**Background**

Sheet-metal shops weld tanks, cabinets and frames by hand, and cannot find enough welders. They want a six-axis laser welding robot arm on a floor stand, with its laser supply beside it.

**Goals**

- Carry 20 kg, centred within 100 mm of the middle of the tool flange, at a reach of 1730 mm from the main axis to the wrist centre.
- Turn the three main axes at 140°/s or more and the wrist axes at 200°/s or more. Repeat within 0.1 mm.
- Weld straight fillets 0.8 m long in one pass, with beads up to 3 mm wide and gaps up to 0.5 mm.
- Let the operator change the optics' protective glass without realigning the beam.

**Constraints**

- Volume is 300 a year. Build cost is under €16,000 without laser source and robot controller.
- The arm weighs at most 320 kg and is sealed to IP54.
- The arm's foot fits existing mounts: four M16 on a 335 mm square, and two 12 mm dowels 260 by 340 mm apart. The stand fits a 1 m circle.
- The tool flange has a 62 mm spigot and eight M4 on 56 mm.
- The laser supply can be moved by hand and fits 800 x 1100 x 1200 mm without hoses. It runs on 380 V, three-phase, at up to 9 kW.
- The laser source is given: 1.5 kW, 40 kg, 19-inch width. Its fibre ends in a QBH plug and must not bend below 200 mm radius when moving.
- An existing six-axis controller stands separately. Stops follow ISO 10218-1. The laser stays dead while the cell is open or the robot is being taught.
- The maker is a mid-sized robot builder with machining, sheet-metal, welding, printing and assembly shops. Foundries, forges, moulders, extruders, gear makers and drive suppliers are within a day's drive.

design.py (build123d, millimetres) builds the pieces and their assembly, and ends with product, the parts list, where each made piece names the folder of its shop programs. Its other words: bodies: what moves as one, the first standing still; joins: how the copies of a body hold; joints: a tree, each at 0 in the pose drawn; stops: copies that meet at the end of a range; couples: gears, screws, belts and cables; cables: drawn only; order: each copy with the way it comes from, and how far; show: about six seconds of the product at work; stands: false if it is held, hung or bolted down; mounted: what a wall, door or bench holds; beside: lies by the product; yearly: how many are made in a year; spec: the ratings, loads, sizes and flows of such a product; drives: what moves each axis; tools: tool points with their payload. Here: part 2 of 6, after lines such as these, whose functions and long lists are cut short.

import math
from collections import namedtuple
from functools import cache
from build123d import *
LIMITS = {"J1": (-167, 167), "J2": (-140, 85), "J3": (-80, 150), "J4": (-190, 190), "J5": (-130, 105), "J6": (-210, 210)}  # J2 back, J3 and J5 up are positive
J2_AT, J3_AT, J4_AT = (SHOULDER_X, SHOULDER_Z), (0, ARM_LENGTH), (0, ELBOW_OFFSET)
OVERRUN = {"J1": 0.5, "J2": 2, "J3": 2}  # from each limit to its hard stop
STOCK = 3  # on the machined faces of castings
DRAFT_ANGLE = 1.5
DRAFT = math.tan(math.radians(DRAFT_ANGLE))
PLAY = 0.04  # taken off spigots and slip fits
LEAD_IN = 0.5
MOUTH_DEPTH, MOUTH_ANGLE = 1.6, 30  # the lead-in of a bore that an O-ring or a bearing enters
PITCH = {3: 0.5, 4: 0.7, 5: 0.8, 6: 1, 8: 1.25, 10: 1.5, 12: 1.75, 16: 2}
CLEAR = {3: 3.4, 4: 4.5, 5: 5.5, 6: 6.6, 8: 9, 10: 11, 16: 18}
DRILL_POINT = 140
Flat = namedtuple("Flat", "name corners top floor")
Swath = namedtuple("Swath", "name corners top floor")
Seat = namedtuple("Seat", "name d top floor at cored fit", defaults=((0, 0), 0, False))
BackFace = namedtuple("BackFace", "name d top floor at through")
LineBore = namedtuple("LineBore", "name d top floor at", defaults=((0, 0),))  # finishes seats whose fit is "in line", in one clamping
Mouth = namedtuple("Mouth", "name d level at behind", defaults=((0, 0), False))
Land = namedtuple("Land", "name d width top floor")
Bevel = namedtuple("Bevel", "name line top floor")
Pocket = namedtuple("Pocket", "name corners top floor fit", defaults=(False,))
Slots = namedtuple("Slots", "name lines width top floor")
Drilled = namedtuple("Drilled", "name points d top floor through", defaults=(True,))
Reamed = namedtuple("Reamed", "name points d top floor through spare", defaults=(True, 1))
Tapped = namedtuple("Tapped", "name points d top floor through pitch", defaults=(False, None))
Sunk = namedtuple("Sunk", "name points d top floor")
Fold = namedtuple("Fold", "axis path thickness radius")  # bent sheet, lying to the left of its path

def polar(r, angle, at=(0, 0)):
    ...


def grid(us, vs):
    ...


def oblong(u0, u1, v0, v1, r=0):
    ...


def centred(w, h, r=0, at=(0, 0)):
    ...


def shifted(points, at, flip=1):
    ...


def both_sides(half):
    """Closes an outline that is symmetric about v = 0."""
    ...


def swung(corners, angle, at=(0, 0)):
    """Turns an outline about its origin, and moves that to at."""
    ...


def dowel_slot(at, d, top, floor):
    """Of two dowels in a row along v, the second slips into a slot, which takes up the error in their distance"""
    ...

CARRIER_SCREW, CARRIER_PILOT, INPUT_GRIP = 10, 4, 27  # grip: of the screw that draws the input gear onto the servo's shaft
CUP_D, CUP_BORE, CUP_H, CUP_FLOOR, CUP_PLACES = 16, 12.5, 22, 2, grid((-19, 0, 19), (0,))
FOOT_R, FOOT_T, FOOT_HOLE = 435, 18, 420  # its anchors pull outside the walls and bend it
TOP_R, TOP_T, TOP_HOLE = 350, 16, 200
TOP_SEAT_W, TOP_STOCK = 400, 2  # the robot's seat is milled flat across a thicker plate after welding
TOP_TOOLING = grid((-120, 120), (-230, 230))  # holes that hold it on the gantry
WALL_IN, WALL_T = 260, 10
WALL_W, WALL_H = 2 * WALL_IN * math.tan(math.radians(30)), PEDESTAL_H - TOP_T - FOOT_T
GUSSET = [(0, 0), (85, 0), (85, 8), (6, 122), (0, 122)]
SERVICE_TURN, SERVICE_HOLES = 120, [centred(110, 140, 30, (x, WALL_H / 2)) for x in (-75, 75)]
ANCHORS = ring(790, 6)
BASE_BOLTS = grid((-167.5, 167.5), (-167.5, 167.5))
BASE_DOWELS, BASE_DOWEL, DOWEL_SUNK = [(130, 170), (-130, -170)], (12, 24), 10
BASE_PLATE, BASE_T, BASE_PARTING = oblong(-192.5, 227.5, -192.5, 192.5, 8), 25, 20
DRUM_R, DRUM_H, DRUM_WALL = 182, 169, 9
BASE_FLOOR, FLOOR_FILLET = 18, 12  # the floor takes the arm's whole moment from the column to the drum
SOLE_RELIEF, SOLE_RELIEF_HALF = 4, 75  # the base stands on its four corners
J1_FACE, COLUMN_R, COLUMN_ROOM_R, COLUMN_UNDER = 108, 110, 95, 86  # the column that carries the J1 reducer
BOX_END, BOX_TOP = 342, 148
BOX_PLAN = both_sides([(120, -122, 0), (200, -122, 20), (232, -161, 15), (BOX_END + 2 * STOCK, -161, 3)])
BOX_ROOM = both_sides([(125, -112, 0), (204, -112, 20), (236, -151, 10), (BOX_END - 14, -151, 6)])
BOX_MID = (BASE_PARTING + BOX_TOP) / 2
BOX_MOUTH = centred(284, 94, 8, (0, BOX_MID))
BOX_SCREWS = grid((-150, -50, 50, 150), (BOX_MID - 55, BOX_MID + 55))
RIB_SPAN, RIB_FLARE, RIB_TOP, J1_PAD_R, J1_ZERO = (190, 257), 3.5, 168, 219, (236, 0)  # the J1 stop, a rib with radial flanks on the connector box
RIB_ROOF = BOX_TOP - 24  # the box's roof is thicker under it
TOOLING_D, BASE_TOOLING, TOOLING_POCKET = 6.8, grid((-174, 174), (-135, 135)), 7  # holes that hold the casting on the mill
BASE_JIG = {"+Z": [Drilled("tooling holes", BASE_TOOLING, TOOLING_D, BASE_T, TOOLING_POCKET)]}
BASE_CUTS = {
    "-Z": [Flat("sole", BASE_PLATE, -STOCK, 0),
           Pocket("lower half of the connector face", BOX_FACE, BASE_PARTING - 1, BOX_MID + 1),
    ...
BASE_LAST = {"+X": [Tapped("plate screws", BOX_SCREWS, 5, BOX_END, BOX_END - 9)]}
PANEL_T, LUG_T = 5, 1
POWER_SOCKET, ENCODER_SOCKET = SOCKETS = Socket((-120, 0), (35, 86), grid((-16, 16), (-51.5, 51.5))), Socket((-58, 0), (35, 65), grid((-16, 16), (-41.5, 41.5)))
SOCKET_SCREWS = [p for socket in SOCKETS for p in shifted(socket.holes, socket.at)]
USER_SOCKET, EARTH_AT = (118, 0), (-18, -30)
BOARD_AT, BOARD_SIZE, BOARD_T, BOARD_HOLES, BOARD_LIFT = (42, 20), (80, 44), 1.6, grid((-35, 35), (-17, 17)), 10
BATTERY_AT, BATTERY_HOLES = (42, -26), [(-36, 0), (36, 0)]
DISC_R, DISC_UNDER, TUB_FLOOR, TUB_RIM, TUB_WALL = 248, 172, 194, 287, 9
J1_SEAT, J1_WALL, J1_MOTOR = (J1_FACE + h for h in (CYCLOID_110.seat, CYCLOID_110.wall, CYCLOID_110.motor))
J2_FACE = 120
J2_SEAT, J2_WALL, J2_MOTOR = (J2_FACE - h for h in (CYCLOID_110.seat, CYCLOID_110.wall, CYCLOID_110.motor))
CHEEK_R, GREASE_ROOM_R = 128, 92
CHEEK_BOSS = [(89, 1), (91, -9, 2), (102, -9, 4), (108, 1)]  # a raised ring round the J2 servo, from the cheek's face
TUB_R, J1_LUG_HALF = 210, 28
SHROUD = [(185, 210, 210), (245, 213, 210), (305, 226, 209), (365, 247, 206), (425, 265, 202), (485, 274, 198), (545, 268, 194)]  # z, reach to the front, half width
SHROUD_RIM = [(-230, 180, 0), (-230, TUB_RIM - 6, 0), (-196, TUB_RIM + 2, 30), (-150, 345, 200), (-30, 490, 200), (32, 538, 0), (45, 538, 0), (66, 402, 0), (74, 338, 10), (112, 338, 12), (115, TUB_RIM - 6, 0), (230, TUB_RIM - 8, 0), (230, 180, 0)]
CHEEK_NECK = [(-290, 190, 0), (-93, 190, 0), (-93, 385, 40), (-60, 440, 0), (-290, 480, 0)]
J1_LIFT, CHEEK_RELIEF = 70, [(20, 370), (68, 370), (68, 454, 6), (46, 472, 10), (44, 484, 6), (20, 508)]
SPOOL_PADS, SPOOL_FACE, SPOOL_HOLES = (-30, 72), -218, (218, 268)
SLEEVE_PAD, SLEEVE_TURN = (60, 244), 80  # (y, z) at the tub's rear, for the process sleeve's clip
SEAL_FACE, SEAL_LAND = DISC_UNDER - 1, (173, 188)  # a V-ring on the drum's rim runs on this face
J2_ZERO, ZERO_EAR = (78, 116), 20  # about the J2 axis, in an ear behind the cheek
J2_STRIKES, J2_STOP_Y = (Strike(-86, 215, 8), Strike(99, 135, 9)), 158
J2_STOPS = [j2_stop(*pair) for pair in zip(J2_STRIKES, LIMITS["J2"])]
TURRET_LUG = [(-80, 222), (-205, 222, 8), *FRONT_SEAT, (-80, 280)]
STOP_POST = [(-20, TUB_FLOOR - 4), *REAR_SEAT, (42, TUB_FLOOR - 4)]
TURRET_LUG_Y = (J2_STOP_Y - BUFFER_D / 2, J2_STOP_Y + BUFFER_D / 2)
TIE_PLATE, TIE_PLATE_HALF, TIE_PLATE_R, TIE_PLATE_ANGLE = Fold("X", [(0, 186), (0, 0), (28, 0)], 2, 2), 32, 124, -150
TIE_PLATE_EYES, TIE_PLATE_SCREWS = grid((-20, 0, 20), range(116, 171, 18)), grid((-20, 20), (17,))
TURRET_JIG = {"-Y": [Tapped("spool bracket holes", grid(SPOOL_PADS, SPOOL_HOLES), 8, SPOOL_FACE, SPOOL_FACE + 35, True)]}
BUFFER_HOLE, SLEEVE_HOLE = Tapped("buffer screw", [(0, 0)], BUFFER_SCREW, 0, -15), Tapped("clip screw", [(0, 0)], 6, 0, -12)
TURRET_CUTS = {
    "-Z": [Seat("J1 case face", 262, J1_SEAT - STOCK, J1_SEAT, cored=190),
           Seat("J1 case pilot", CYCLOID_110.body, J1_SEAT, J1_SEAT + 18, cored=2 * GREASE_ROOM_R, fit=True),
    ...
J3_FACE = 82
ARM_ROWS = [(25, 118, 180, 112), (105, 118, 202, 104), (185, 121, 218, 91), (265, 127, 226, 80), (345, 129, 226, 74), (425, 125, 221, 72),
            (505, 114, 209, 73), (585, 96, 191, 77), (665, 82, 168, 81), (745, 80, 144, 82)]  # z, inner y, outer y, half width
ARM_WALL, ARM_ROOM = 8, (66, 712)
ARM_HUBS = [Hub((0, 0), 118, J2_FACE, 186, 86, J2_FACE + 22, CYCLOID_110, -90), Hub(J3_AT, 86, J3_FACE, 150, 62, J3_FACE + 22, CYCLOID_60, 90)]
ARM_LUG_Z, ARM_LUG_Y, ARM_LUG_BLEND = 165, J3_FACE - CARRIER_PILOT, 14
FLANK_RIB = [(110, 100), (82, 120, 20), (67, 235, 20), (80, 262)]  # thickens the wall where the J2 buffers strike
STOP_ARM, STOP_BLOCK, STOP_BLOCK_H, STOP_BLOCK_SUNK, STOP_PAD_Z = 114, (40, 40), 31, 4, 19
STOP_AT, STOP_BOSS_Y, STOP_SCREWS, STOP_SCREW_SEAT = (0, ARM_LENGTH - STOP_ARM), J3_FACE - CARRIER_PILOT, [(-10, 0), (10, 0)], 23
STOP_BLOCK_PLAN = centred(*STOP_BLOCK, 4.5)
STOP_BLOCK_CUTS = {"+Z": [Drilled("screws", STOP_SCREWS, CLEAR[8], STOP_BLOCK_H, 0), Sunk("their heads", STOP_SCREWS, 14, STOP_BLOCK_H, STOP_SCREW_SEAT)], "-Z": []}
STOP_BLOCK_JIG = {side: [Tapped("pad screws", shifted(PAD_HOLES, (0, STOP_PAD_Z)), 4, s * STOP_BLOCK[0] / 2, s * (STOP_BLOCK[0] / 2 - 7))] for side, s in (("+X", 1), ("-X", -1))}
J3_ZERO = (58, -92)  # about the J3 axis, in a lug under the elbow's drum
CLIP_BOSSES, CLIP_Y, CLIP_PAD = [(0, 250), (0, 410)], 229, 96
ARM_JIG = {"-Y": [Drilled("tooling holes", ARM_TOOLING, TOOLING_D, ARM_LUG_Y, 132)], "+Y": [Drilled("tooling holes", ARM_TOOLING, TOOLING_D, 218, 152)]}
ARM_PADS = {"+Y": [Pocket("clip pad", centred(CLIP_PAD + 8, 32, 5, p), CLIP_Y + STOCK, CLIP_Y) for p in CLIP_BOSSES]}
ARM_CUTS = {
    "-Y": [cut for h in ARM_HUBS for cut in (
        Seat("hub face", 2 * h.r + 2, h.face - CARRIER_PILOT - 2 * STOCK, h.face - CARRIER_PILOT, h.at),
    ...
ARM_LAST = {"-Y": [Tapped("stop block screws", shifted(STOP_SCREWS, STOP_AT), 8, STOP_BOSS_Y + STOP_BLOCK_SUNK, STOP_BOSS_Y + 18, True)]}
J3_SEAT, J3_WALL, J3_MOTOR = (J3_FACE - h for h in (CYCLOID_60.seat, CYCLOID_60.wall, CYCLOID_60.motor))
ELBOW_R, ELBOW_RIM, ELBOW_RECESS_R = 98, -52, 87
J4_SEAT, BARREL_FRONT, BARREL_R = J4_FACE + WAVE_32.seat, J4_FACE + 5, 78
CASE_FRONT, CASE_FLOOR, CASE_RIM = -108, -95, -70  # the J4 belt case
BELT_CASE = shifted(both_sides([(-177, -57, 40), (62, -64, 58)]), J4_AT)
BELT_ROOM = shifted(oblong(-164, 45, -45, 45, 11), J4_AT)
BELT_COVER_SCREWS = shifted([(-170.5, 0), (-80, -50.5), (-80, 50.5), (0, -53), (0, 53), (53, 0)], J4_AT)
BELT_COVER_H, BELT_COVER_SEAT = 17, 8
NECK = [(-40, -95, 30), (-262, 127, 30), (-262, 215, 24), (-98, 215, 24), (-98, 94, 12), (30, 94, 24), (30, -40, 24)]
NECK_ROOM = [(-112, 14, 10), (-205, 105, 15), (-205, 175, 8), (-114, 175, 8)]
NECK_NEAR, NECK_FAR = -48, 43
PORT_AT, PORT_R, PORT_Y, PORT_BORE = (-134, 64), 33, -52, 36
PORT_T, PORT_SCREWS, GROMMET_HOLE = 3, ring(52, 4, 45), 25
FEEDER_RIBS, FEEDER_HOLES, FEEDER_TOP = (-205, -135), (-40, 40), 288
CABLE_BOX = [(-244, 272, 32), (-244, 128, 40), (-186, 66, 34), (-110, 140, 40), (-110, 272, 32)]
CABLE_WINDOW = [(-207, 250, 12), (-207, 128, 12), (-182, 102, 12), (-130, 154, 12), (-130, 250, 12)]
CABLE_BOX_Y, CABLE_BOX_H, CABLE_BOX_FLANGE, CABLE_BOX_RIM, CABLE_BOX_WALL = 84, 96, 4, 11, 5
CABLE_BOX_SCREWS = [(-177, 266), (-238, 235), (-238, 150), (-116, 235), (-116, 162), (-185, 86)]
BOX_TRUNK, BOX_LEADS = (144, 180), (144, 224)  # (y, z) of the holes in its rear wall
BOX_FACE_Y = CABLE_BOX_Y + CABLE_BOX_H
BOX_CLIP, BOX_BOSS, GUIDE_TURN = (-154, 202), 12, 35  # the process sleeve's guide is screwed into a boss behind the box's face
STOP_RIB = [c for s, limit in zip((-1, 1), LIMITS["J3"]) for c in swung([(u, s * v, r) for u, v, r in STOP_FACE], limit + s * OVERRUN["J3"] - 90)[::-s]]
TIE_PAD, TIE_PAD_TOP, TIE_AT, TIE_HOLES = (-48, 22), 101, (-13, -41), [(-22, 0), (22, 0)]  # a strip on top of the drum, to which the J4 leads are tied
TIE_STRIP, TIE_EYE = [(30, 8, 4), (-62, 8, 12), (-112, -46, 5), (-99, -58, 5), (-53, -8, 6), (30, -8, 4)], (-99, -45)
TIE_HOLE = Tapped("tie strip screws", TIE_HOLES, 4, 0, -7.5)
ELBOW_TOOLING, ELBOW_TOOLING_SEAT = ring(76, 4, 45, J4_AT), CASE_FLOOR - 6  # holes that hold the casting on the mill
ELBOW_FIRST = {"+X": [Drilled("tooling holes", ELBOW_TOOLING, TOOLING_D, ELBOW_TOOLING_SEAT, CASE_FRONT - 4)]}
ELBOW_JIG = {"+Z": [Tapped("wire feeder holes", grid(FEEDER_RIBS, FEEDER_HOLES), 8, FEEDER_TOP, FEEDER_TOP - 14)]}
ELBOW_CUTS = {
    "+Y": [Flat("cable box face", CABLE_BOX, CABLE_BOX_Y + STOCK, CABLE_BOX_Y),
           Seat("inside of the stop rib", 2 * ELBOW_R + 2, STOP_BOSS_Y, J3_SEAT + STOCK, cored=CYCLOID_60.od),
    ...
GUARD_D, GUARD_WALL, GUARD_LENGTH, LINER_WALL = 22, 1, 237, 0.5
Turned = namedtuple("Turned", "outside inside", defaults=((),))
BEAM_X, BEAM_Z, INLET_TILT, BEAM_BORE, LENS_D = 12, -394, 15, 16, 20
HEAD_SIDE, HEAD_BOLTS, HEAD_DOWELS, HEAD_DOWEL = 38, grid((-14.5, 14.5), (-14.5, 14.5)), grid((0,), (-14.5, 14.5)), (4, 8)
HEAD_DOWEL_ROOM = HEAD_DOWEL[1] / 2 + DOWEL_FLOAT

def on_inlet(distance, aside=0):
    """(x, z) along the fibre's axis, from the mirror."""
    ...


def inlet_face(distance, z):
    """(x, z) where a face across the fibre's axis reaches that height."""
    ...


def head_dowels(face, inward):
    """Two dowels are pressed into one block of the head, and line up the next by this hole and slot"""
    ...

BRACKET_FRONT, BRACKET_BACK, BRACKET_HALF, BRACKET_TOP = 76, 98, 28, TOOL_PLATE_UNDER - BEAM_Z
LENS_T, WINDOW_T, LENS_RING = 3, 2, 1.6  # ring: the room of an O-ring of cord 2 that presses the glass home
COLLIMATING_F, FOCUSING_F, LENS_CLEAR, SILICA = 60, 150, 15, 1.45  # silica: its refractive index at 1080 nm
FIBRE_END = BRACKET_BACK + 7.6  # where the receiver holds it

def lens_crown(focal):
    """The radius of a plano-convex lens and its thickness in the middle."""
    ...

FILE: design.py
def back_focus(focal, window=0):
    """From a lens's flat face to its focus, through a window of that thickness."""
    return round(focal - lens_crown(focal)[1] / SILICA + window * (1 - 1 / SILICA), 1)


# The collimating lens stands its back focal length from the fibre's end, so the beam is parallel and 7 across between the lenses.
MIRROR_BACK = round(FIBRE_END - back_focus(COLLIMATING_F) - LENS_T - LENS_RING, 1)
MIRROR_UNDER, MIRROR_TOP, MIRROR_Y = -28, 44, (-25, HEAD_SIDE / 2)
MIRROR_BODY = [(-HEAD_SIDE / 2, MIRROR_UNDER, 1), (24, MIRROR_UNDER, 2), (*on_inlet(MIRROR_BACK, -23), 2), (*inlet_face(MIRROR_BACK, MIRROR_TOP), 2), (-13, MIRROR_TOP, 4), (-HEAD_SIDE / 2, MIRROR_TOP - 7, 4)]
SCANNER_D, SCANNER_UNDER, SCANNER_FLANGE, SCANNER_SCREWS = 18, 14, 3, grid((0,), (-14, 14))
# The water passes the fibre plug, then crosses the mirror body over the focusing lens, rises beside the collimating lens and returns past the scanner
WATER_X, WATER_Y, WATER_Z = 17, -17.5, (-10, 31)
WATER_PORTS = grid((WATER_X,), WATER_Z)
# A cover on the mirror body's near side closes the port through which the mirror is cleaned.
MIRROR_COVER_T, MIRROR_COVER_SCREWS, MIRROR_PORT = 1.5, [(-12, -9), (-12, 33), (27, 37), (27, 7)], 12
MIRROR_COVER = [(-17, -24, 3), (22, -24, 3), (34, -12, 3), (31, 42, 3), (-11, 42, 3), (-17, 35, 3)]
MIRROR_CUTS = {
    "+Y": [Drilled("water passages", WATER_PORTS, 4.2, MIRROR_Y[1], WATER_Y, False), Tapped("water fittings", WATER_PORTS, 5, MIRROR_Y[1], MIRROR_Y[1] - 7)],
    "-Y": [Drilled("mirror port", [(0, 0)], MIRROR_PORT, MIRROR_Y[0], -4), Tapped("cover screws", MIRROR_COVER_SCREWS, 3, MIRROR_Y[0], MIRROR_Y[0] + 6)],
    "+Z": [Seat("scanner seat", SCANNER_D, MIRROR_TOP, SCANNER_UNDER - 1, fit=True), Tapped("scanner screws", SCANNER_SCREWS, 3, MIRROR_TOP, MIRROR_TOP - 7),
           Drilled("water riser", [(WATER_X, WATER_Y)], 6.8, MIRROR_TOP, WATER_Z[0] - 2, False), Tapped("water plug", [(WATER_X, WATER_Y)], 8, MIRROR_TOP, MIRROR_TOP - 10.5)],
    "-Z": [Drilled("beam bore", [(0, 0)], BEAM_BORE, MIRROR_UNDER, SCANNER_UNDER), Tapped("lens block screws", HEAD_BOLTS, 4, MIRROR_UNDER, MIRROR_UNDER + 9), *head_dowels(MIRROR_UNDER, 1)]}
MIRROR_INLET = {"+X": [Drilled("beam bore", [(0, 0)], BEAM_BORE - 2, MIRROR_BACK, 1, False), Tapped("collimator screws", HEAD_BOLTS, 4, MIRROR_BACK, MIRROR_BACK - 13), *head_dowels(MIRROR_BACK, -1)]}
COLLIMATOR_H, LENS_BLOCK_H, HOLDER_H = BRACKET_FRONT - MIRROR_BACK, 37, 26
FOCUS_Z = BEAM_Z + MIRROR_UNDER - LENS_RING - LENS_T - back_focus(FOCUSING_F, WINDOW_T)
GAS_AT, FOCUS_SCREW = (6, 22), (0, 4.5)
HEAD_SQUARE = centred(HEAD_SIDE, HEAD_SIDE, 2)
# The cover glass lies in a drawer, which comes out at the front after four screws.
DRAWER_W, DRAWER_H, DRAWER_END, DRAWER_PLAY, DRAWER_FACE, DRAWER_SCREWS = 22.4, 6, 12, 0.1, (4, 32), grid((-6.5, 6.5), (11, 27))
DRAWER_FRONT, WINDOW_Z = -HEAD_SIDE / 2 - DRAWER_FACE[0], DRAWER_H - LENS_RING - WINDOW_T
DRAWER = both_sides([(DRAWER_FRONT, DRAWER_PLAY - DRAWER_W / 2, 1), (DRAWER_END - 0.3, DRAWER_PLAY - DRAWER_W / 2, 4.5)])
DRAWER_CUTS = {"-Z": [], "+Z": [Pocket("tongue", oblong(-HEAD_SIDE / 2, 20, -20, 20, 6.5), DRAWER_FACE[1], DRAWER_H - DRAWER_PLAY),
                                Seat("window seat", LENS_D + 0.2, DRAWER_H - DRAWER_PLAY, WINDOW_Z), Seat("beam bore", BEAM_BORE, WINDOW_Z, -0.3)]}
DRAWER_JIG = {"-X": [Drilled("screws", DRAWER_SCREWS, CLEAR[3], DRAWER_FRONT, -HEAD_SIDE / 2)]}


def head_block_cuts(height):
    return {"+Z": [Drilled("beam bore", [(0, 0)], BEAM_BORE, height, 0), Seat("lens seat", LENS_D, height, height - LENS_T - LENS_RING, fit=True),
                   Drilled("tie screws", HEAD_BOLTS, CLEAR[4], height, height / 2 - 1, False)],
            "-Z": [Drilled("tie screws", HEAD_BOLTS, CLEAR[4], 0, height / 2, False)]}


COLLIMATOR_CUTS, LENS_BLOCK_CUTS = head_block_cuts(COLLIMATOR_H), head_block_cuts(LENS_BLOCK_H)
COLLIMATOR_CUTS["+Z"] += [Reamed("first dowel hole", HEAD_DOWELS[:1], HEAD_DOWEL[0], COLLIMATOR_H, 0),
                          Reamed("second dowel hole", HEAD_DOWELS[1:], HEAD_DOWEL[0], COLLIMATOR_H, COLLIMATOR_H - HEAD_DOWEL_ROOM, False)]
COLLIMATOR_CUTS["-Z"] += [dowel_slot(HEAD_DOWELS[1], HEAD_DOWEL[0], 0, HEAD_DOWEL_ROOM)]
LENS_BLOCK_CUTS["+Z"] += [Reamed("dowel holes", HEAD_DOWELS, HEAD_DOWEL[0], LENS_BLOCK_H, 0)]
LENS_BLOCK_CUTS["-Z"] += [Pocket("drawer's way", oblong(-HEAD_SIDE / 2 - 6, DRAWER_END, -DRAWER_W / 2, DRAWER_W / 2, 4.2), 0, DRAWER_H)]
LENS_BLOCK_CUTS["-X"] = [Bevel("lead-in of the drawer's O-ring", grid((-9.5, 9.5), (DRAWER_H,)), -HEAD_SIDE / 2, 1 - HEAD_SIDE / 2), Tapped("drawer screws", DRAWER_SCREWS, 3, -HEAD_SIDE / 2, 7.5 - HEAD_SIDE / 2)]
# The nozzle tube slides 5 each way in its holder, with nozzle, pointer and wire, to follow the focus of a new lens; it is read by rings 2 apart and locked by a set screw.
NOZZLE_TUBE_D, NOZZLE_TUBE_BORE, NOZZLE_TUBE_L, NOZZLE_TUBE_SHANK, FOCUS_RINGS, FOCUS_RING = 16, 7, 59, 14, range(-4, 5, 2), (0.5, 0.2)
NOZZLE_TUBE = [(6, -NOZZLE_TUBE_L), *[((NOZZLE_TUBE_D - PLAY) / 2 - less, z) for less, z in ((0, -26), (0, NOZZLE_TUBE_SHANK - LEAD_IN), (LEAD_IN, NOZZLE_TUBE_SHANK))]]
HOLDER_CUTS = {"+Z": [Drilled("tie screws", HEAD_BOLTS, CLEAR[4], HOLDER_H, 0), Reamed("nozzle tube", [(0, 0)], NOZZLE_TUBE_D, HOLDER_H, 0), *head_dowels(HOLDER_H, -1)], "-Z": [],
               "+Y": [Drilled("gas passage", [GAS_AT], 2.5, HEAD_SIDE / 2, 2, False), Tapped("gas fitting", [GAS_AT], 5, HEAD_SIDE / 2, HEAD_SIDE / 2 - 6),
                      Tapped("focus screw", [FOCUS_SCREW], 4, HEAD_SIDE / 2, NOZZLE_TUBE_D / 2 - 1, True)]}
HOLDER_Z = BEAM_Z + MIRROR_UNDER - LENS_BLOCK_H - HOLDER_H
# Pieces with a threaded stub above z = 0: thread, stub length, half section below the shoulder, bore.
Stub = namedtuple("Stub", "thread length body bore")
NOZZLE_L = 21  # its tip stands 10 from the focus: the wire passes under its rim, and it clears both walls of a fillet
NOZZLE = Stub(8, 10, [(6, 0), (6, -7), (3.2, -NOZZLE_L)], 4.8)  # its bore passes the beam at both ends of the wobble
# Screwed in for the nozzle, the pointer ends at the focus; between uses it is parked on a post under the tool plate.
POINTER_L, POST_L, STUB_SOCKET = HOLDER_Z - NOZZLE_TUBE_L - FOCUS_Z, 20, NOZZLE.length + 2
POINTER = Stub(8, 10, [(5.5, 0), (5.5, -3), (0.8, -POINTER_L)], 0)
POINTER_POST = Stub(8, 10, [(7, 0), (7, -10), (5.5, -POST_L)], 0)
POST_CUTS = {"-Z": [Tapped("pointer", [(0, 0)], POINTER.thread, -POST_L, STUB_SOCKET - POST_L, False, 1)]}
RELIEF_W, RELIEF_DEPTH = 2, 0.8
WIRE_ANGLE, WIRE_REACH, WIRE_CLAMP_HALF = 34, 81, 14


def along_wire(distance, aside=0):
    """(x, z) on the filler wire's line, from the focus."""
    return polar(aside, -WIRE_ANGLE, polar(distance, 90 - WIRE_ANGLE, (BEAM_X, FOCUS_Z)))


WIRE_CLAMP_Z = (along_wire(WIRE_REACH - 10, -10)[1], along_wire(WIRE_REACH + 10, -7)[1])
WIRE_CLAMP = [(0, WIRE_CLAMP_Z[0], 2), (*along_wire(WIRE_REACH - 10, -10), 7), (*along_wire(WIRE_REACH - 10, 9), 2), (*along_wire(WIRE_REACH + 10, 9), 2), (*along_wire(WIRE_REACH + 10, -7), 2), (0, WIRE_CLAMP_Z[1], 2)]
WIRE_SET_SCREWS = [(BEAM_X, sum(WIRE_CLAMP_Z) / 2), along_wire(WIRE_REACH)]
WIRE_CLAMP_CUTS = {"-Y": [Tapped("set screws", WIRE_SET_SCREWS, 4, -WIRE_CLAMP_HALF, -2)], "+Y": [], "+Z": [Reamed("nozzle tube", [(BEAM_X, 0)], 16, *WIRE_CLAMP_Z[::-1])]}
WIRE_HOLDER_D, WIRE_TIP_D, WIRE_TIP_WALL, WIRE_TIP_L, WIRE_HEAD = 8, 4, 1, 79, 8
WIRE_HOLDER = Turned([(WIRE_HOLDER_D - PLAY, -28, 0), (13, 0, WIRE_HEAD)], [(WIRE_TIP_D + 0.2, -28, WIRE_HEAD)])
WIRE_HOLDER_CUTS = {"+Z": [Tapped("conduit fitting", [(0, 0)], 5, WIRE_HEAD, WIRE_HEAD - 5.5)]}

# ---------------------------------------------------------------- laser cabinet, door toward -y
CABINET_W, CABINET_D, CABINET_H, CABINET_R = 715, 954, 1080, 36
CABINET_AT, CABINET_TURN = (760, -520), -71
SKIN, DECK_T, FLOOR_T, BAND_INSET, SEAM = 1.5, 2, 4, 12, 60
CASTOR_H, PLINTH_TOP, BODY_UNDER, BODY_TOP, HOOD_UNDER, HOOD_NOSE = 86, 141, 173, 930, 960, 1016
SIDE_X, FRONT_Y = CABINET_W / 2, -CABINET_D / 2
CABINET_PLAN = centred(CABINET_W, CABINET_D, CABINET_R)
CASTORS = grid((-270, 270), (-385, 385))
SLOPE_FROM, SLOPE_TO = FRONT_Y + 44, FRONT_Y + 244
SLOPE = math.degrees(math.atan2(CABINET_H - HOOD_NOSE, SLOPE_TO - SLOPE_FROM))
DOOR_X, DOOR_Z, DOOR_PIVOT = (-310, 268), (BODY_UNDER + 4, BODY_TOP - 4), (-296, FRONT_Y + 18)
DOOR_SLOTS = grid([sum(DOOR_X) / 2 + 67 * (k - 2.5) for k in range(6)], [232 + 22 * k for k in range(10)])
GRIP_Z, REAR_X, SHELF_Z = (385, 705), 285, 640


def wrap(inset, way=1):
    """Half of a ring round the cabinet: its front and right side, or with way -1 its rear and left side."""
    x, y = SIDE_X - inset, FRONT_Y + inset
    return Fold("Z", [(way * u, way * v) for u, v in ((-x, y + SEAM), (-x, y), (x, y), (x, -y - SEAM))], SKIN, CABINET_R - inset - SKIN)


SKIRT, REAR_SKIRT, BAND = wrap(0), wrap(0, -1), wrap(BAND_INSET)
PLINTH_SEAMS = (DOOR_X[0] - 2, DOOR_X[1] + 2)  # under the door's edges
PLINTH = SKIRT._replace(path=[(PLINTH_SEAMS[1], FRONT_Y), (SIDE_X, FRONT_Y), (SIDE_X, -FRONT_Y), (-PLINTH_SEAMS[0], -FRONT_Y)])
RIGHT_PANEL = SKIRT._replace(path=[(DOOR_X[1] + 4, FRONT_Y), (SIDE_X, FRONT_Y), (SIDE_X, -FRONT_Y), (REAR_X, -FRONT_Y)])
LEFT_PANEL = SKIRT._replace(path=[(-REAR_X, -FRONT_Y), (-SIDE_X, -FRONT_Y), (-SIDE_X, FRONT_Y), (DOOR_X[0] - 4, FRONT_Y)])
LID = Fold("X", [(-FRONT_Y - SKIN, CABINET_H), (SLOPE_TO, CABINET_H), (SLOPE_FROM, HOOD_NOSE), (FRONT_Y + SKIN, HOOD_NOSE)], SKIN, 3)
SHELF = Fold("Y", [(SIDE_X - SKIN, SHELF_Z - 30), (SIDE_X - SKIN, SHELF_Z), (SKIN - SIDE_X, SHELF_Z), (SKIN - SIDE_X, SHELF_Z - 30)], FLOOR_T, 5)
DOOR_RAIL = Fold("X", [(0, 26), (0, 0), (30, 0), (30, 14)], DECK_T, 2)  # its lip is the magnet's strike
DOOR_RAIL_HALF = sum(DOOR_X) / 2 - DOOR_PIVOT[0]
SCREEN_AT, SCREEN_SIZE, SCREEN_CUT, SCREEN_SCREWS = (-165, 0), (250, 160), (216, 132), grid((-117, 117), (-60, 60))
BUTTONS, BUTTON_HOLE = [(x, 0) for x in (35, 100, 155, 208, 260)], 22.5
REAR_SCREWS = grid((-302, 302), (220, 550, 880))
Unit = namedtuple("Unit", "w d h at")
CHILLER, LASER = Unit(470, 640, 360, (0, 140)), Unit(440, 480, 177, (30, 90))
# The chiller draws 0.2 m3 of air a second through the door and the left panel and blows it straight out at the rear
VENT_SLOT, VENT_ROWS = (66, 8), range(205, 526, 16)
INTAKE_SLOTS, EXHAUST_SLOTS = grid((-380, -300, -220), VENT_ROWS), grid(range(-200, 201, 80), VENT_ROWS)
CONTROL, FEEDER = Unit(220, 180, 130, (140, -280)), Unit(200, 180, 230, (-150, -280))
CATCH_SIZE, CATCH_HOLES, SMALL_CLINCH_HOLE = (50, 15), [(-19.5, 0), (19.5, 0)], 4.2
CATCH_AT = (225, FRONT_Y + DECK_T + DOOR_RAIL.path[-1][0] + CATCH_SIZE[1] / 2)
DOOR_SWITCH_SIZE, DOOR_SWITCH_GAP = (26, 30, 18), 2  # it senses the lip of the door's lower rail
DOOR_SWITCH_AT = (160, CATCH_AT[1] - CATCH_SIZE[1] / 2 + DOOR_SWITCH_GAP + DOOR_SWITCH_SIZE[1] / 2)
CATCH_SCREWS = shifted(CATCH_HOLES, CATCH_AT) + shifted(CATCH_HOLES, DOOR_SWITCH_AT)
BACKING_X, BACKING_H = (DOOR_X[1] - 3, DOOR_X[1] + 32), 26  # behind the round corners of door and right panel
# The outlet for a hand torch's lead lies in the right panel, in (y, z); its cover shuts it while the robot's head is in use.
OUTLET_Y, OUTLET_UNDER, OUTLET_LAP = (290, 410), BODY_TOP - 65, 12
OUTLET_AT, OUTLET_MOUTH, OUTLET_COVER, OUTLET_SCREWS = (355, BODY_TOP - 24), (56, 28), (98, 44), grid((-40, 40), (0,))
SLEEVE_PORT, MAINS_INLET, CLINCH_HOLE = (-240, 740), (240, 730), 6.4
GAS_INLET, ROBOT_SOCKET, INTERLOCK, GUARD_SOCKET = grid((170, 100, 30, -40), (850,))
REAR_SOCKETS = [MAINS_INLET, GAS_INLET, ROBOT_SOCKET, INTERLOCK, GUARD_SOCKET]
# Inlet and main switch share a closed box, which holds all that stays live with the switch off
MAIN_SWITCH, SWITCH_SCREWS, SWITCH_HOLE, SWITCH_SHAFT, SWITCH_BODY, SWITCH_PLATE = (240, 842), grid((-24, 24), (-24, 24)), 12, 6, (58, 50), (64, 6)
MAINS_BOX_AT, MAINS_BOX, MAINS_BOX_WALL = (240, 790), (84, 200, 70), 2.5
MAINS_BOX_SCREWS, MAINS_EARTH_WAY = shifted(grid((-34, 34), (-92, 92)), MAINS_BOX_AT), (MAINS_INLET[0], MAINS_INLET[1] - 7)
GLAND_THREAD = 40
SHELF_EARTHS, REAR_STUD, DOOR_STUD = [(200, 390), (120, 390), (-295, -340)], (135, 800), (-250, 760)  # for the mains, the rear panel and the door


def feet(unit):
    return shifted(grid((-unit.w / 2 - 14, unit.w / 2 + 14), (30 - unit.d / 2, unit.d / 2 - 30)), unit.at)


SHELF_NUTS = [*feet(CONTROL), *feet(FEEDER), *feet(LASER), *SHELF_EARTHS]


# ================================================================ sketching and feature helpers
def point(axis, at, level):
    """The point at level along the axis; at gives its other two coordinates in the order x, y, z."""
    xyz = list(at[:2])
    xyz.insert("XYZ".index(axis[-1]), level)
    return Vector(*xyz)


def outward(side):
    return point(side, (0, 0), -1 if side[0] == "-" else 1)


def facing(side, level, at=(0, 0)):
    """A place whose z looks toward that side."""
    return Location(Plane(point(side, at, level), x_dir=(0, 1, 0) if side[-1] == "X" else (1, 0, 0), z_dir=outward(side)))


def outline(corners, place, inset=0):
    """A face bounded by lines and corner arcs, moved inward by inset; place puts (u, v) into space."""
    points = [Vector(c[0], c[1]) for c in corners]
    sense = math.copysign(1, sum(a.cross(b).Z for a, b in zip(points, points[1:] + points[:1])))
    bends = []
    for k, p in enumerate(points):
        come, go = (p - points[k - 1]).normalized(), (points[(k + 1) % len(points)] - p).normalized()
        turn = math.atan2(come.cross(go).Z, come.dot(go))
        p += Vector(0, 0, sense).cross(come + go) * (inset / (1 + come.dot(go)))
        r = corners[k][2] if len(corners[k]) > 2 else 0
        if r:
            r = max(r - math.copysign(1, turn * sense) * inset, r / 4)
            leg = r * math.tan(abs(turn) / 2)
            bends.append([p - come * leg, p + (go - come).normalized() * (math.hypot(r, leg) - r), p + go * leg])
        else:
            bends.append([p])
    bends = [[place((p.X, p.Y)) for p in bend] for bend in bends]
    edges = []
    for bend, after in zip(bends, bends[1:] + bends[:1]):
        if len(bend) > 1:
            edges.append(Edge.make_three_point_arc(*bend))
        if (after[0] - bend[-1]).length > 1e-6:
            edges.append(Edge.make_line(bend[-1], after[0]))
    return Face(Wire(edges))


def sketch(axis, level, corners, inset=0):
    return outline(corners, lambda p: point(axis, p, level), inset)


def prism(axis, start, end, corners, mode=Mode.ADD, inset=0):
    """Extrudes an outline along the axis."""
    return extrude(sketch(axis, min(start, end), corners, inset), abs(end - start), dir=outward(axis[-1]), mode=mode)


def spin(axis, section, at=(0, 0), mode=Mode.ADD):
    """Revolves a half section about the axis through at."""
    face = outline(section, lambda p: point(axis, (at[0], at[1] + p[0]), p[1]))
    return revolve(face, Axis(point(axis, at, 0), outward(axis[-1])), mode=mode)


def rod(axis, d, start, end, points=((0, 0),), mode=Mode.ADD):
    """Cylinders along the axis."""
    discs = [Face(Wire.make_circle(d / 2, Plane(facing(axis[-1], min(start, end), p)))) for p in points]
    return extrude(discs, abs(end - start), dir=outward(axis[-1]), mode=mode)


def bore(axis, d, start, end, points=((0, 0),)):
    return rod(axis, d, start, end, points, Mode.SUBTRACT)


def sleeve(inner, outer, start, end, mode=Mode.ADD):
    return spin("Z", oblong(inner / 2, outer / 2, start, end), mode=mode)


def drafted(axis, parting, ends, corners, edge=0, inset=0):
    """A body that tapers from the parting to each of its ends, whose edges may be rounded."""
    with BuildPart() as body:
        loft([sketch(axis, h, corners, inset + DRAFT * abs(h - parting)) for h in sorted({parting, *ends})], ruled=True)
        for end in ends if edge else ():
            fillet(body.faces().sort_by(Axis((0, 0, 0), outward(axis)))[-1 if end > parting else 0].edges(), edge)
    return body.part


def ridged(u0, u1, v0, v1):
    """An outline from u0 to u1 at the parting v = 0, whose ends lean in by the draft toward v0 and v1."""
    return [(u0, 0), (u0 - DRAFT * v0, v0), (u1 + DRAFT * v0, v0), (u1, 0), (u1 - DRAFT * v1, v1), (u0 + DRAFT * v1, v1)]


def swapped(corners):
    return [(c[1], c[0], *c[2:]) for c in corners]


def slot(a, b, width):
    angle = math.degrees(math.atan2(b[1] - a[1], b[0] - a[0]))
    return [(*polar(width / math.sqrt(2), angle + turn, end), width / 2) for end, turn in ((a, 135), (a, 225), (b, -45), (b, 45))]


def pilot_hole(cut):
    """Diameter and full depth of the drilled hole under a thread or reamed hole."""
    depth = abs(cut.top - cut.floor)
    if isinstance(cut, Tapped):
        pitch = cut.pitch or PITCH[cut.d]
        return round(cut.d - pitch + 0.01, 1), depth + (0 if cut.through else 2 * pitch)
    if isinstance(cut, Reamed):
        return cut.d - 0.2, depth + (0 if cut.through else cut.spare)
    return cut.d, depth


def hole_shape(cut):
    """One hole, from z = 0 downward; a blind one ends in its pilot hole and the drill's point."""
    depth, (pilot, deep) = abs(cut.top - cut.floor), pilot_hole(cut)
    with BuildPart() as hole:
        rod("Z", cut.d, 0, -depth)
        if not cut.through:
            spin("Z", [(0, 0), (pilot / 2, 0), (pilot / 2, -deep), (0, -deep - pilot / 2 / math.tan(math.radians(DRILL_POINT / 2)))])
    return hole.part


def machine(*tables):
    """Takes a piece's machined features off the part that is being built."""
    for side, features in (row for table in tables for row in table.items()):
        for cut in features:
            if isinstance(cut, (Flat, Swath, Pocket)):
                prism(side, cut.floor, cut.top, cut.corners, Mode.SUBTRACT, -3 if isinstance(cut, Flat) else 0)
            elif isinstance(cut, Seat) and cut.fit:
                r, lead = cut.d / 2, math.copysign(LEAD_IN, cut.floor - cut.top)
                spin(side, [(0, cut.top), (r + LEAD_IN, cut.top), (r, cut.top + lead), (r, cut.floor), (0, cut.floor)], cut.at, Mode.SUBTRACT)
            elif isinstance(cut, (Seat, BackFace, LineBore)):
                bore(side, cut.d, cut.top, cut.floor, [cut.at])
            elif isinstance(cut, Mouth):
                inward = MOUTH_DEPTH * (1 if (side[0] == "+") == cut.behind else -1)
                spin(side, [(0, cut.level), (cut.d / 2 + MOUTH_DEPTH * math.tan(math.radians(MOUTH_ANGLE)), cut.level), (cut.d / 2, cut.level + inward), (0, cut.level + inward)], cut.at, Mode.SUBTRACT)
            elif isinstance(cut, Land):
                spin(side, oblong((cut.d - cut.width) / 2, (cut.d + cut.width) / 2, cut.top, cut.floor), mode=Mode.SUBTRACT)
            elif isinstance(cut, Bevel):
                (a, b), depth = (point(side, p, cut.top) for p in cut.line), abs(cut.top - cut.floor)
                across = outward(side).cross(b - a).normalized() * depth
                extrude(Face(Wire.make_polygon([a - across, a + across, a - outward(side) * depth])), (b - a).length, dir=(b - a).normalized(), mode=Mode.SUBTRACT)
                for end in cut.line:
                    spin(side, [(0, cut.top), (depth, cut.top), (0, cut.floor)], end, Mode.SUBTRACT)
            elif isinstance(cut, Sunk):
                bore(side, cut.d, cut.top, cut.floor, cut.points)
            elif isinstance(cut, Slots):
                extrude([sketch(side, cut.floor, slot(a, b, cut.width)) for a, b in cut.lines], abs(cut.top - cut.floor), dir=outward(side), mode=Mode.SUBTRACT)
            else:
                hole = hole_shape(cut)
                with Locations(*[facing(side, cut.top, p) for p in cut.points]):
                    add(hole, mode=Mode.SUBTRACT)


def slanted_holes(cut, faces):
    """Drills the holes of one feature into each of these slanted faces."""
    hole = hole_shape(cut)
    with Locations(*[face * Pos(*p) for face in faces for p in cut.points]):
        add(hole, mode=Mode.SUBTRACT)


def stepped(steps, way):
    """(radius, z) along turned steps, with a lead-in on every outside corner; way is 1 on a shaft, -1 in a bore."""
    points = []
    for k, (d, start, end) in enumerate(steps):
        rises = [way * (d - steps[n][0]) / 2 if 0 <= n < len(steps) else 1 for n in (k - 1, k + 1)]
        first, last = (LEAD_IN if rise > 1.5 * LEAD_IN else max(rise, 0) for rise in rises)
        points += [(d / 2 - way * first, start), (d / 2, start + LEAD_IN)] if first else [(d / 2, start)]
        points += [(d / 2, end - LEAD_IN), (d / 2 - way * last, end)] if last else [(d / 2, end)]
    return list(dict.fromkeys((round(r, 4), z) for r, z in points))


def turned(piece, cuts=None):
    outside = stepped(piece.outside, 1)
    inside = stepped(piece.inside, -1) or [(0, outside[0][1]), (0, outside[-1][1])]
    with BuildPart() as part:
        spin("Z", outside + inside[::-1])
        machine(cuts or {})
    return part.part


def milled(axis, start, end, corners, cuts):
    with BuildPart() as part:
        prism(axis, start, end, corners)
        machine(cuts)
    return part.part


def tilted(blank, angle, cuts):
    """Machines a piece that stands turned about y on the angle plate."""
    with BuildPart() as on_plate:
        add(blank, rotation=(0, angle, 0))
        machine(cuts)
    with BuildPart() as part:
        add(on_plate.part, rotation=(0, -angle, 0))
    return part.part


def fold_section(fold):
    """The outline of a bent sheet's edge."""
    path, t = [Vector(*p) for p in fold.path], fold.thickness
    ways = [(b - a).normalized() for a, b in zip(path, path[1:])]
    near, far = [], []
    for p, come, go in zip(path, ways[:1] + ways, ways + ways[-1:]):
        turn, q = come.cross(go).Z, p + Vector(0, 0, t / (1 + come.dot(go))).cross(come + go)
        radii = (0, 0) if abs(turn) < 1e-9 else (fold.radius + t, fold.radius) if turn > 0 else (fold.radius, fold.radius + t)
        near.append((p.X, p.Y, radii[0]))
        far.append((q.X, q.Y, radii[1]))
    return near + far[::-1]


def bent(fold, start, end):
    return prism(fold.axis, start, end, fold_section(fold))


# ================================================================ pedestal
def make_pedestal_foot():
    with BuildPart() as foot:
        with BuildSketch():
            RegularPolygon(FOOT_R, 6)
            Circle(FOOT_HOLE / 2, mode=Mode.SUBTRACT)
            with Locations(*ANCHORS):
                Circle(CLEAR[16] / 2, mode=Mode.SUBTRACT)
        extrude(amount=FOOT_T)
    return foot.part


PEDESTAL_TOP_JIG = {"+Z": [Drilled("tooling holes", TOP_TOOLING, TOOLING_D, TOP_T + TOP_STOCK, 0)]}
PEDESTAL_SEAT = {"+Z": [Swath("the robot's seat", centred(2 * TOP_R + 4, TOP_SEAT_W), TOP_T + TOP_STOCK, TOP_T)]}
PEDESTAL_TOP_CUTS = {"+Z": [Tapped("base screws", BASE_BOLTS, 16, TOP_T, 0, True), Reamed("dowel holes", BASE_DOWELS, BASE_DOWEL[0], TOP_T, TOP_T - DOWEL_SUNK, False, 0)]}


def make_pedestal_top():
    with BuildPart() as top:
        with BuildSketch():
            RegularPolygon(TOP_R, 6)
            Circle(TOP_HOLE / 2, mode=Mode.SUBTRACT)
        extrude(amount=TOP_T + TOP_STOCK)
        machine(PEDESTAL_TOP_JIG, PEDESTAL_SEAT, PEDESTAL_TOP_CUTS)
    return top.part


def make_pedestal_wall():
    with BuildPart() as wall:
        prism("Z", 0, WALL_T, oblong(-WALL_W / 2, WALL_W / 2, 0, WALL_H))
    return wall.part


def make_service_wall():
    with BuildPart() as wall:
        add(make_pedestal_wall())
        for hole in SERVICE_HOLES:
            prism("Z", 0, WALL_T, hole, Mode.SUBTRACT)
    return wall.part


def make_gusset():
    with BuildPart() as gusset:
        prism("Z", -WALL_T / 2, WALL_T / 2, GUSSET)
    return gusset.part


# ================================================================ base
RIB_FLANKS = [Rot(0, 0, s * RIB_FLARE) * Pos(J1_PAD_R, 0, BOX_TOP - 1) * Rot(s * DRAFT_ANGLE, 0, 0) * facing(side, 0, (0, CUP_D / 2 + 4)) for side, s in (("+Y", 1), ("-Y", -1))]
CUP_HOLES = Tapped("cup screws", CUP_PLACES, 4, 0, -7.5)


def rib_plan(start, end):
    return both_sides([(*polar(start, -RIB_FLARE), 2), (*polar(end, -RIB_FLARE), 3)])

@cache
def base_casting():
    lean, top, inside = DRAFT * DRUM_H, J1_FACE + CARRIER_PILOT + STOCK, DRUM_R - DRUM_WALL
    with BuildPart() as base:
        add(drafted("Z", BASE_PARTING, (-STOCK, BASE_T), BASE_PLATE))
        spin("Z", [(0, 5), (DRUM_R + 9, 5), (DRUM_R + 9, BASE_T - 1), (DRUM_R + 1, BASE_T + 2, 8), (DRUM_R + 1 - lean, DRUM_H, 2), (0, DRUM_H)])
        add(drafted("Z", BASE_PARTING, (BOX_TOP,), BOX_PLAN))
        # The harness loops in the channel round the column
        spin("Z", [(0, top), (COLUMN_R - 2, top, 3), (COLUMN_R + 1, BASE_FLOOR, FLOOR_FILLET), (inside, BASE_FLOOR, FLOOR_FILLET), (inside - 3, DRUM_H + 1), (0, DRUM_H + 1)], mode=Mode.SUBTRACT)
        spin("Z", [(0, -STOCK), (COLUMN_ROOM_R, -STOCK), (COLUMN_ROOM_R - 3, COLUMN_UNDER - STOCK, 8), (0, COLUMN_UNDER - STOCK)], mode=Mode.SUBTRACT)
        with BuildPart(mode=Mode.SUBTRACT):
            prism("Z", BASE_PARTING + 10, BOX_TOP - 13, BOX_ROOM)
            prism("Y", -160, 160, [(120, RIB_ROOF), (RIB_SPAN[1], RIB_ROOF), (RIB_SPAN[1] + 30, BOX_TOP - 12), (120, BOX_TOP - 12)], Mode.SUBTRACT)
        prism("X", BOX_END - 20, BOX_END + 10, BOX_MOUTH, Mode.SUBTRACT)
        add(drafted("Z", BOX_TOP - 1, (RIB_TOP,), rib_plan(*RIB_SPAN)))
        add(drafted("Z", BOX_TOP - 1, (RIB_TOP - 9,), oblong(DRUM_R - 6, RIB_SPAN[0] + 4, -9, 9)))
        for axis in "XY":
            prism(axis, -250, 250, [(-SOLE_RELIEF_HALF - 4, -STOCK), (SOLE_RELIEF_HALF + 4, -STOCK), (SOLE_RELIEF_HALF, SOLE_RELIEF, 3), (-SOLE_RELIEF_HALF, SOLE_RELIEF, 3)], Mode.SUBTRACT)
        for at in BASE_TOOLING:
            spin("Z", [(0, -STOCK), (12, -STOCK), (10, TOOLING_POCKET, 3), (0, TOOLING_POCKET)], at, Mode.SUBTRACT)
    return base.part


def make_base():
    with BuildPart() as base:
        add(base_casting())
        machine(BASE_JIG, BASE_CUTS, BASE_LAST)
        slanted_holes(CUP_HOLES, RIB_FLANKS)
    return base.part


def make_crush_cup():
    with BuildPart() as cup:
        sleeve(CLEAR[4], CUP_D, 0, CUP_H)
        bore("Z", CUP_BORE, CUP_FLOOR, CUP_H)
    return cup.part


PANEL_CUTS = {"+Z": [Tapped("socket screws", SOCKET_SCREWS, 4, PANEL_T, 0, True),
                     Tapped("board and battery", shifted(BOARD_HOLES, BOARD_AT) + shifted(BATTERY_HOLES, BATTERY_AT), 3, PANEL_T, 0, True),
                     Tapped("earth screw", [EARTH_AT], 5, PANEL_T, 0, True)]}


def make_connector_plate():
    with BuildPart() as plate:
        with BuildSketch():
            RectangleRounded(316, BOX_TOP - BASE_PARTING - 2, 4)
            for socket in SOCKETS:
                with Locations(socket.at):
                    RectangleRounded(*socket.cut, 2, mode=Mode.SUBTRACT)
            with Locations(USER_SOCKET):
                Circle(BUTTON_HOLE / 2, mode=Mode.SUBTRACT)
            with Locations(*shifted(BOX_SCREWS, (0, -BOX_MID))):
                Circle(CLEAR[5] / 2, mode=Mode.SUBTRACT)
        extrude(amount=PANEL_T)
        machine(PANEL_CUTS)
    return plate.part


def make_battery_board():
    with BuildPart() as board:
        with BuildSketch():
            Rectangle(*BOARD_SIZE)
            with Locations(*BOARD_HOLES):
                Circle(1.6, mode=Mode.SUBTRACT)
        extrude(amount=BOARD_T)
    return board.part


# ================================================================ turret
J1_LUG = both_sides(swung([(J1_PAD_R + s * J1_LUG_HALF, CUP_H, 1) for s in (-1, 1)], LIMITS["J1"][1] + OVERRUN["J1"] + RIB_FLARE))  # its flanks lie flat on the crush cups
BUFFER_SEATS = [Pos(x, J2_STOP_Y, z) * Rot(0, 90 - angle, 0) for (x, z), angle in J2_STOPS]
SLEEVE_SEAT = Pos(-SPOOL_FACE, 0) * Rot(0, 0, DRAFT_ANGLE) * facing("+X", 0, SLEEVE_PAD)


def shroud_body(inset):
    """The tub's round wall, which leans forward as it rises to the shoulder."""
    with BuildPart() as body:
        for z, front, half in SHROUD:
            with BuildSketch(Plane.XY.offset(z)):
                with Locations(((TUB_R - front) / 2, 0)):
                    Ellipse((TUB_R + front) / 2 - inset, half - inset)
        loft()
    return body.part


def reducer_room(wall, seat, motor):
    """Half section of the cored room for a size 110 reducer and its servo's spigot."""
    way = math.copysign(1, motor - seat)
    return [(0, seat - 5 * way), (99, seat - 5 * way), (99, seat + 12 * way), (GREASE_ROOM_R, seat + 16 * way), (GREASE_ROOM_R, wall, 5), (51, wall), (51, motor + 5 * way), (0, motor + 5 * way)]


@cache
def turret_casting():
    with BuildPart() as keep:
        prism("X", -300, 0, SHROUD_RIM)
        prism("Z", 180, TUB_RIM, centred(620, 480))
    with BuildPart() as neck:
        prism("Y", J2_MOTOR + 2, J2_SEAT - 12, CHEEK_NECK)
        add(shroud_body(TUB_WALL / 2), mode=Mode.INTERSECT)
    with BuildPart() as turret:
        add(shroud_body(0))
        add(keep.part, mode=Mode.INTERSECT)
        for x in SPOOL_PADS:
            add(drafted("Y", -180, (SPOOL_FACE,), oblong(x - 13, x + 13, 205, 282, 11)))
        add(drafted("Y", 0, (SLEEVE_PAD[0] + 13,), oblong(TUB_R - 20, -SPOOL_FACE, SLEEVE_PAD[1] - 13, 280, 3)))
        prism("Y", *TURRET_LUG_Y, TURRET_LUG)
        add(shroud_body(TUB_WALL), mode=Mode.SUBTRACT)
        spin("Z", [(0, J1_SEAT - STOCK), (126, J1_SEAT - STOCK), (128, DISC_UNDER, 4), (DISC_R - 5, DISC_UNDER, 6), (DISC_R + 2, 189, 5), (TUB_R + 4, 197, 10), (TUB_R - 3, 206),
                   (TUB_R - 14, TUB_FLOOR, 8), (116, TUB_FLOOR, 6), (108, J1_MOTOR + STOCK, 4), (0, J1_MOTOR + STOCK)])
        sleeve(2 * SEAL_LAND[0], 2 * SEAL_LAND[1], SEAL_FACE - STOCK, DISC_UNDER + 2)
        prism("Z", BOX_TOP + 3, DISC_UNDER + 10, J1_LUG)
        prism("Y", *TURRET_LUG_Y, STOP_POST)
        prism("Y", J2_SEAT - 2 - ZERO_EAR, J2_SEAT - 2, shifted(slot([0.8 * v for v in J2_ZERO], J2_ZERO, ZERO_EAR), J2_AT))
        add(neck.part)
        spin("Y", [(0, J2_MOTOR - STOCK), (CHEEK_R, J2_MOTOR - STOCK, 5), (CHEEK_R - 1, J2_SEAT + STOCK), (0, J2_SEAT + STOCK)], J2_AT)
        spin("Y", shifted(CHEEK_BOSS, (0, J2_MOTOR - STOCK)), J2_AT)
        extrude(Rot(0, 0, 135) * sketch("Y", 0, CHEEK_RELIEF), 60, both=True, mode=Mode.SUBTRACT)
        spin("Y", reducer_room(J2_WALL, J2_SEAT, J2_MOTOR), J2_AT, Mode.SUBTRACT)
        spin("Z", reducer_room(J1_WALL, J1_SEAT, J1_MOTOR), mode=Mode.SUBTRACT)
    return turret.part


def make_turret():
    with BuildPart() as turret:
        add(turret_casting())
        machine(TURRET_CUTS, TURRET_JIG)
        slanted_holes(BUFFER_HOLE, BUFFER_SEATS)
        slanted_holes(SLEEVE_HOLE, [SLEEVE_SEAT])
    return turret.part


def make_tie_plate():
    with BuildPart() as plate:
        bent(TIE_PLATE, -TIE_PLATE_HALF, TIE_PLATE_HALF)
        bore("Y", 8, 0, DECK_T, TIE_PLATE_EYES)
        bore("Z", CLEAR[5], 0, DECK_T, TIE_PLATE_SCREWS)
    return plate.part


# ================================================================ lower arm
def arm_body(inset):
    """The bowed shank: nearly flat toward the robot's middle, crowned outside."""
    with BuildPart() as body:
        loft([sketch("Z", z, [(0, y0, 100), (half, y0 + 3, 16), (half - 3, y1 - 12, 26), (0, y1, 150), (3 - half, y1 - 12, 26), (-half, y0 + 3, 16)], inset) for z, y0, y1, half in ARM_ROWS])
    return body.part


@cache
def arm_outside():
    with BuildPart() as arm:
        for hub in ARM_HUBS:
            face = hub.face - CARRIER_PILOT - 2 * STOCK
            with BuildPart():
                spin("Y", [(0, face - 1), (hub.r, face - 1), (hub.r, hub.outer - 8, 12), (hub.pocket - 8, hub.outer + 2), (0, hub.outer + 2)], hub.at)
                prism("Z", -200, 900, swapped(ridged(face, 300, -130, 130)), Mode.INTERSECT)
        add(arm_body(0))
        add(drafted("X", 0, (-24, 24), [(ARM_LUG_Y, ARM_LUG_Z - 24, 5), (126, ARM_LUG_Z - 24, 5), (126, ARM_LUG_Z + 34, 5), (ARM_LUG_Y, ARM_LUG_Z + 22, 5)], 3))
        fillet([e for e in arm.edges(Select.NEW) if e.center().Y > J2_FACE - 2], ARM_LUG_BLEND)
        add(drafted("X", 0, (-STOP_BLOCK[0] / 2 - 8, STOP_BLOCK[0] / 2 + 8), oblong(STOP_BOSS_Y - STOCK, STOP_BOSS_Y + 14, STOP_AT[1] - STOP_BLOCK[1] / 2 - 6, STOP_AT[1] + STOP_BLOCK[1] / 2 + 14, 2)))
        for _, z in CLIP_BOSSES:
            add(drafted("X", 0, (-CLIP_PAD / 2, CLIP_PAD / 2), oblong(CLIP_Y - 25, CLIP_Y + STOCK, z - 11, z + 11, 2)))
    return arm.part


@cache
def arm_room():
    """One core: the shank's hollow, which takes the harness, and the two screw pockets."""
    with BuildPart() as room:
        add(arm_body(ARM_WALL))
        prism("Z", *ARM_ROOM, centred(600, 600), Mode.INTERSECT)
        for s in (1, -1):
            prism("Y", J2_FACE, CLIP_Y, shifted(FLANK_RIB, (0, 0), s), Mode.SUBTRACT)
        for hub in ARM_HUBS:
            spin("Y", [(0, hub.floor + STOCK), (hub.pocket, hub.floor + STOCK, 5), (hub.pocket, hub.outer + 60), (0, hub.outer + 80)], hub.at)
    return room.part


def make_lower_arm():
    with BuildPart() as arm:
        add(arm_outside())
        add(arm_room(), mode=Mode.SUBTRACT)
        machine(ARM_JIG, ARM_PADS, ARM_CUTS, ARM_LAST)
    return arm.part


def make_stop_block():
    return milled("Z", 0, STOP_BLOCK_H, STOP_BLOCK_PLAN, STOP_BLOCK_CUTS | STOP_BLOCK_JIG)


# ================================================================ elbow
TIE_SEAT = Pos(0, 0, TIE_PAD_TOP) * Rot(DRAFT_ANGLE, 0, 0) * Pos(*TIE_AT)


@cache
def elbow_outside():
    front = BARREL_FRONT - 2 * STOCK
    with BuildPart() as elbow:
        spin("X", [(0, front - 1), (BARREL_R + 5, front - 1), (BARREL_R + 5, J4_SEAT + 6, 3), (BARREL_R, J4_SEAT + 12, 4), (BARREL_R, CASE_FLOOR - 9, 14), (50, CASE_FLOOR - 1), (0, CASE_FLOOR - 1)], J4_AT)
        prism("Z", 100, 300, ridged(front, 0, -100, 100), Mode.INTERSECT)
        with BuildPart():
            prism("X", CASE_FRONT - 1, CASE_RIM + 8, BELT_CASE)
            prism("Z", 100, 300, ridged(CASE_FRONT, CASE_RIM + 7, -180, 100), Mode.INTERSECT)
        add(drafted("Y", 0, (NECK_NEAR, NECK_FAR), NECK, 18))
        spin("Y", [(0, ELBOW_RIM), (ELBOW_R - 2, ELBOW_RIM, 4), (ELBOW_R, 0), (ELBOW_R - 1.5, J3_SEAT + STOCK), (0, J3_SEAT + STOCK)])
        spin("Y", [(0, PORT_Y - STOCK), (PORT_R, PORT_Y - STOCK), (PORT_R + 3, -20), (0, -20)], PORT_AT)
        add(drafted("Y", 0, (CABLE_BOX_Y + STOCK,), CABLE_BOX, inset=-DRAFT * CABLE_BOX_Y))
        for x in FEEDER_RIBS:
            add(drafted("Y", 0, (-54, 54), oblong(x - 13, x + 13, 235, FEEDER_TOP + 1, 6), 4))
        add(drafted("Y", 0, (-6, STOP_BOSS_Y - 3), STOP_RIB, inset=-DRAFT * (J3_FACE - STOP_PAD_Z)))
        add(drafted("Y", 0, (-6, J3_SEAT - 10), slot([0.8 * v for v in J3_ZERO], J3_ZERO, ZERO_EAR)))
        add(drafted("Y", 0, (ELBOW_RIM + 1, 6), oblong(*TIE_PAD, 78, TIE_PAD_TOP, 4)))
        spin("Y", [(0, ELBOW_RIM - 1), (ELBOW_RECESS_R + 1, ELBOW_RIM - 1), (ELBOW_RECESS_R - 2, J3_MOTOR - STOCK, 5), (0, J3_MOTOR - STOCK)], mode=Mode.SUBTRACT)
    return elbow.part


@cache
def elbow_rooms():
    """Two cores with their prints: barrel, belt case and neck in one, and the J3 reducer's room"""
    with BuildPart() as barrel:
        spin("X", [(0, BARREL_FRONT - 70), (70, BARREL_FRONT - 50), (70, J4_SEAT - STOCK), (53, J4_SEAT - STOCK), (53, J4_SEAT + 40), (BARREL_R - 9, J4_SEAT + 40, 5),
                   (BARREL_R - 9, CASE_FRONT - 4, 5), (17, CASE_FRONT - 4), (17, CASE_RIM), (0, CASE_RIM)], J4_AT)
        with BuildPart():
            prism("X", CASE_FLOOR + STOCK, CASE_RIM + 46, shifted([(-161, -39.5, 9), (0, -43, 0), (42, -42, 9), (42, 42, 9), (0, 43, 0), (-161, 39.5, 9)], J4_AT))
            prism("Z", 100, 300, ridged(-200, CASE_RIM + 45, -180, 100), Mode.INTERSECT)
        rod("X", 15, ELBOW_TOOLING_SEAT, CASE_RIM, ELBOW_TOOLING)
        add(drafted("Y", 0, (NECK_NEAR + 12, NECK_FAR - 10), NECK_ROOM, 5))
        add(drafted("Y", 10, (CABLE_BOX_Y + 35,), CABLE_WINDOW))
    with BuildPart() as drum:
        spin("Y", [(0, -22), (43, -22), (44, 0), (44, J3_WALL), (73, J3_WALL, 3), (73, J3_SEAT + STOCK), (71, J3_SEAT + 35), (0, J3_SEAT + 35)])
    return barrel.part, drum.part


def make_elbow_housing():
    with BuildPart() as elbow:
        add(elbow_outside())
        add(elbow_rooms(), mode=Mode.SUBTRACT)
        machine(ELBOW_FIRST, ELBOW_CUTS, ELBOW_JIG)
        slanted_holes(TIE_HOLE, [TIE_SEAT])
    return elbow.part


def make_tie_strip():
    with BuildPart() as strip:
        prism("Z", 0, DECK_T, TIE_STRIP)
        bore("Z", CLEAR[4], 0, DECK_T, TIE_HOLES)
        bore("Z", 6, 0, DECK_T, [TIE_EYE])
    return strip.part


BELT_COVER_CUTS = {"-X": [Flat("rim", BELT_CASE, -2, 0), Drilled("screws", BELT_COVER_SCREWS, CLEAR[4], 0, BELT_COVER_SEAT + 0.5, False), Seat("guard tube", GUARD_D + 0.1, 9, BELT_COVER_H + 0.5, J4_AT)],
                   "+X": [Seat("screw head", 8.5, BELT_COVER_H, BELT_COVER_SEAT, p) for p in BELT_COVER_SCREWS]}


def belt_cover_room():
    return drafted("X", -3, (10,), BELT_ROOM, 3)


@cache
def belt_cover_casting():
    with BuildPart() as cover:
        add(drafted("X", -2, (BELT_COVER_H,), BELT_CASE, 9))
        add(belt_cover_room(), mode=Mode.SUBTRACT)
    return cover.part


def make_belt_cover():
    with BuildPart() as cover:
        add(belt_cover_casting())
        machine(BELT_COVER_CUTS)
    return cover.part


CABLE_BOX_CUTS = {"-Y": [Flat("rim", CABLE_BOX, CABLE_BOX_Y - 2, CABLE_BOX_Y), Drilled("screws", CABLE_BOX_SCREWS, CLEAR[4], CABLE_BOX_Y, CABLE_BOX_Y + CABLE_BOX_FLANGE)],
                  "+X": [Drilled("harness", [BOX_TRUNK, BOX_LEADS], GROMMET_HOLE, -120, -131)],
                  "+Y": [Tapped("guide screw", [BOX_CLIP], 6, BOX_FACE_Y, BOX_FACE_Y - BOX_BOSS, True)]}


def cable_box_room():
    with BuildPart() as room:
        add(drafted("Y", CABLE_BOX_Y - 3, (BOX_FACE_Y - CABLE_BOX_WALL,), CABLE_BOX, 17 - CABLE_BOX_WALL, CABLE_BOX_RIM + CABLE_BOX_WALL))
        add(drafted("Y", BOX_FACE_Y, (BOX_FACE_Y - BOX_BOSS,), centred(16, 16, 6, BOX_CLIP), 2), mode=Mode.SUBTRACT)
    return room.part
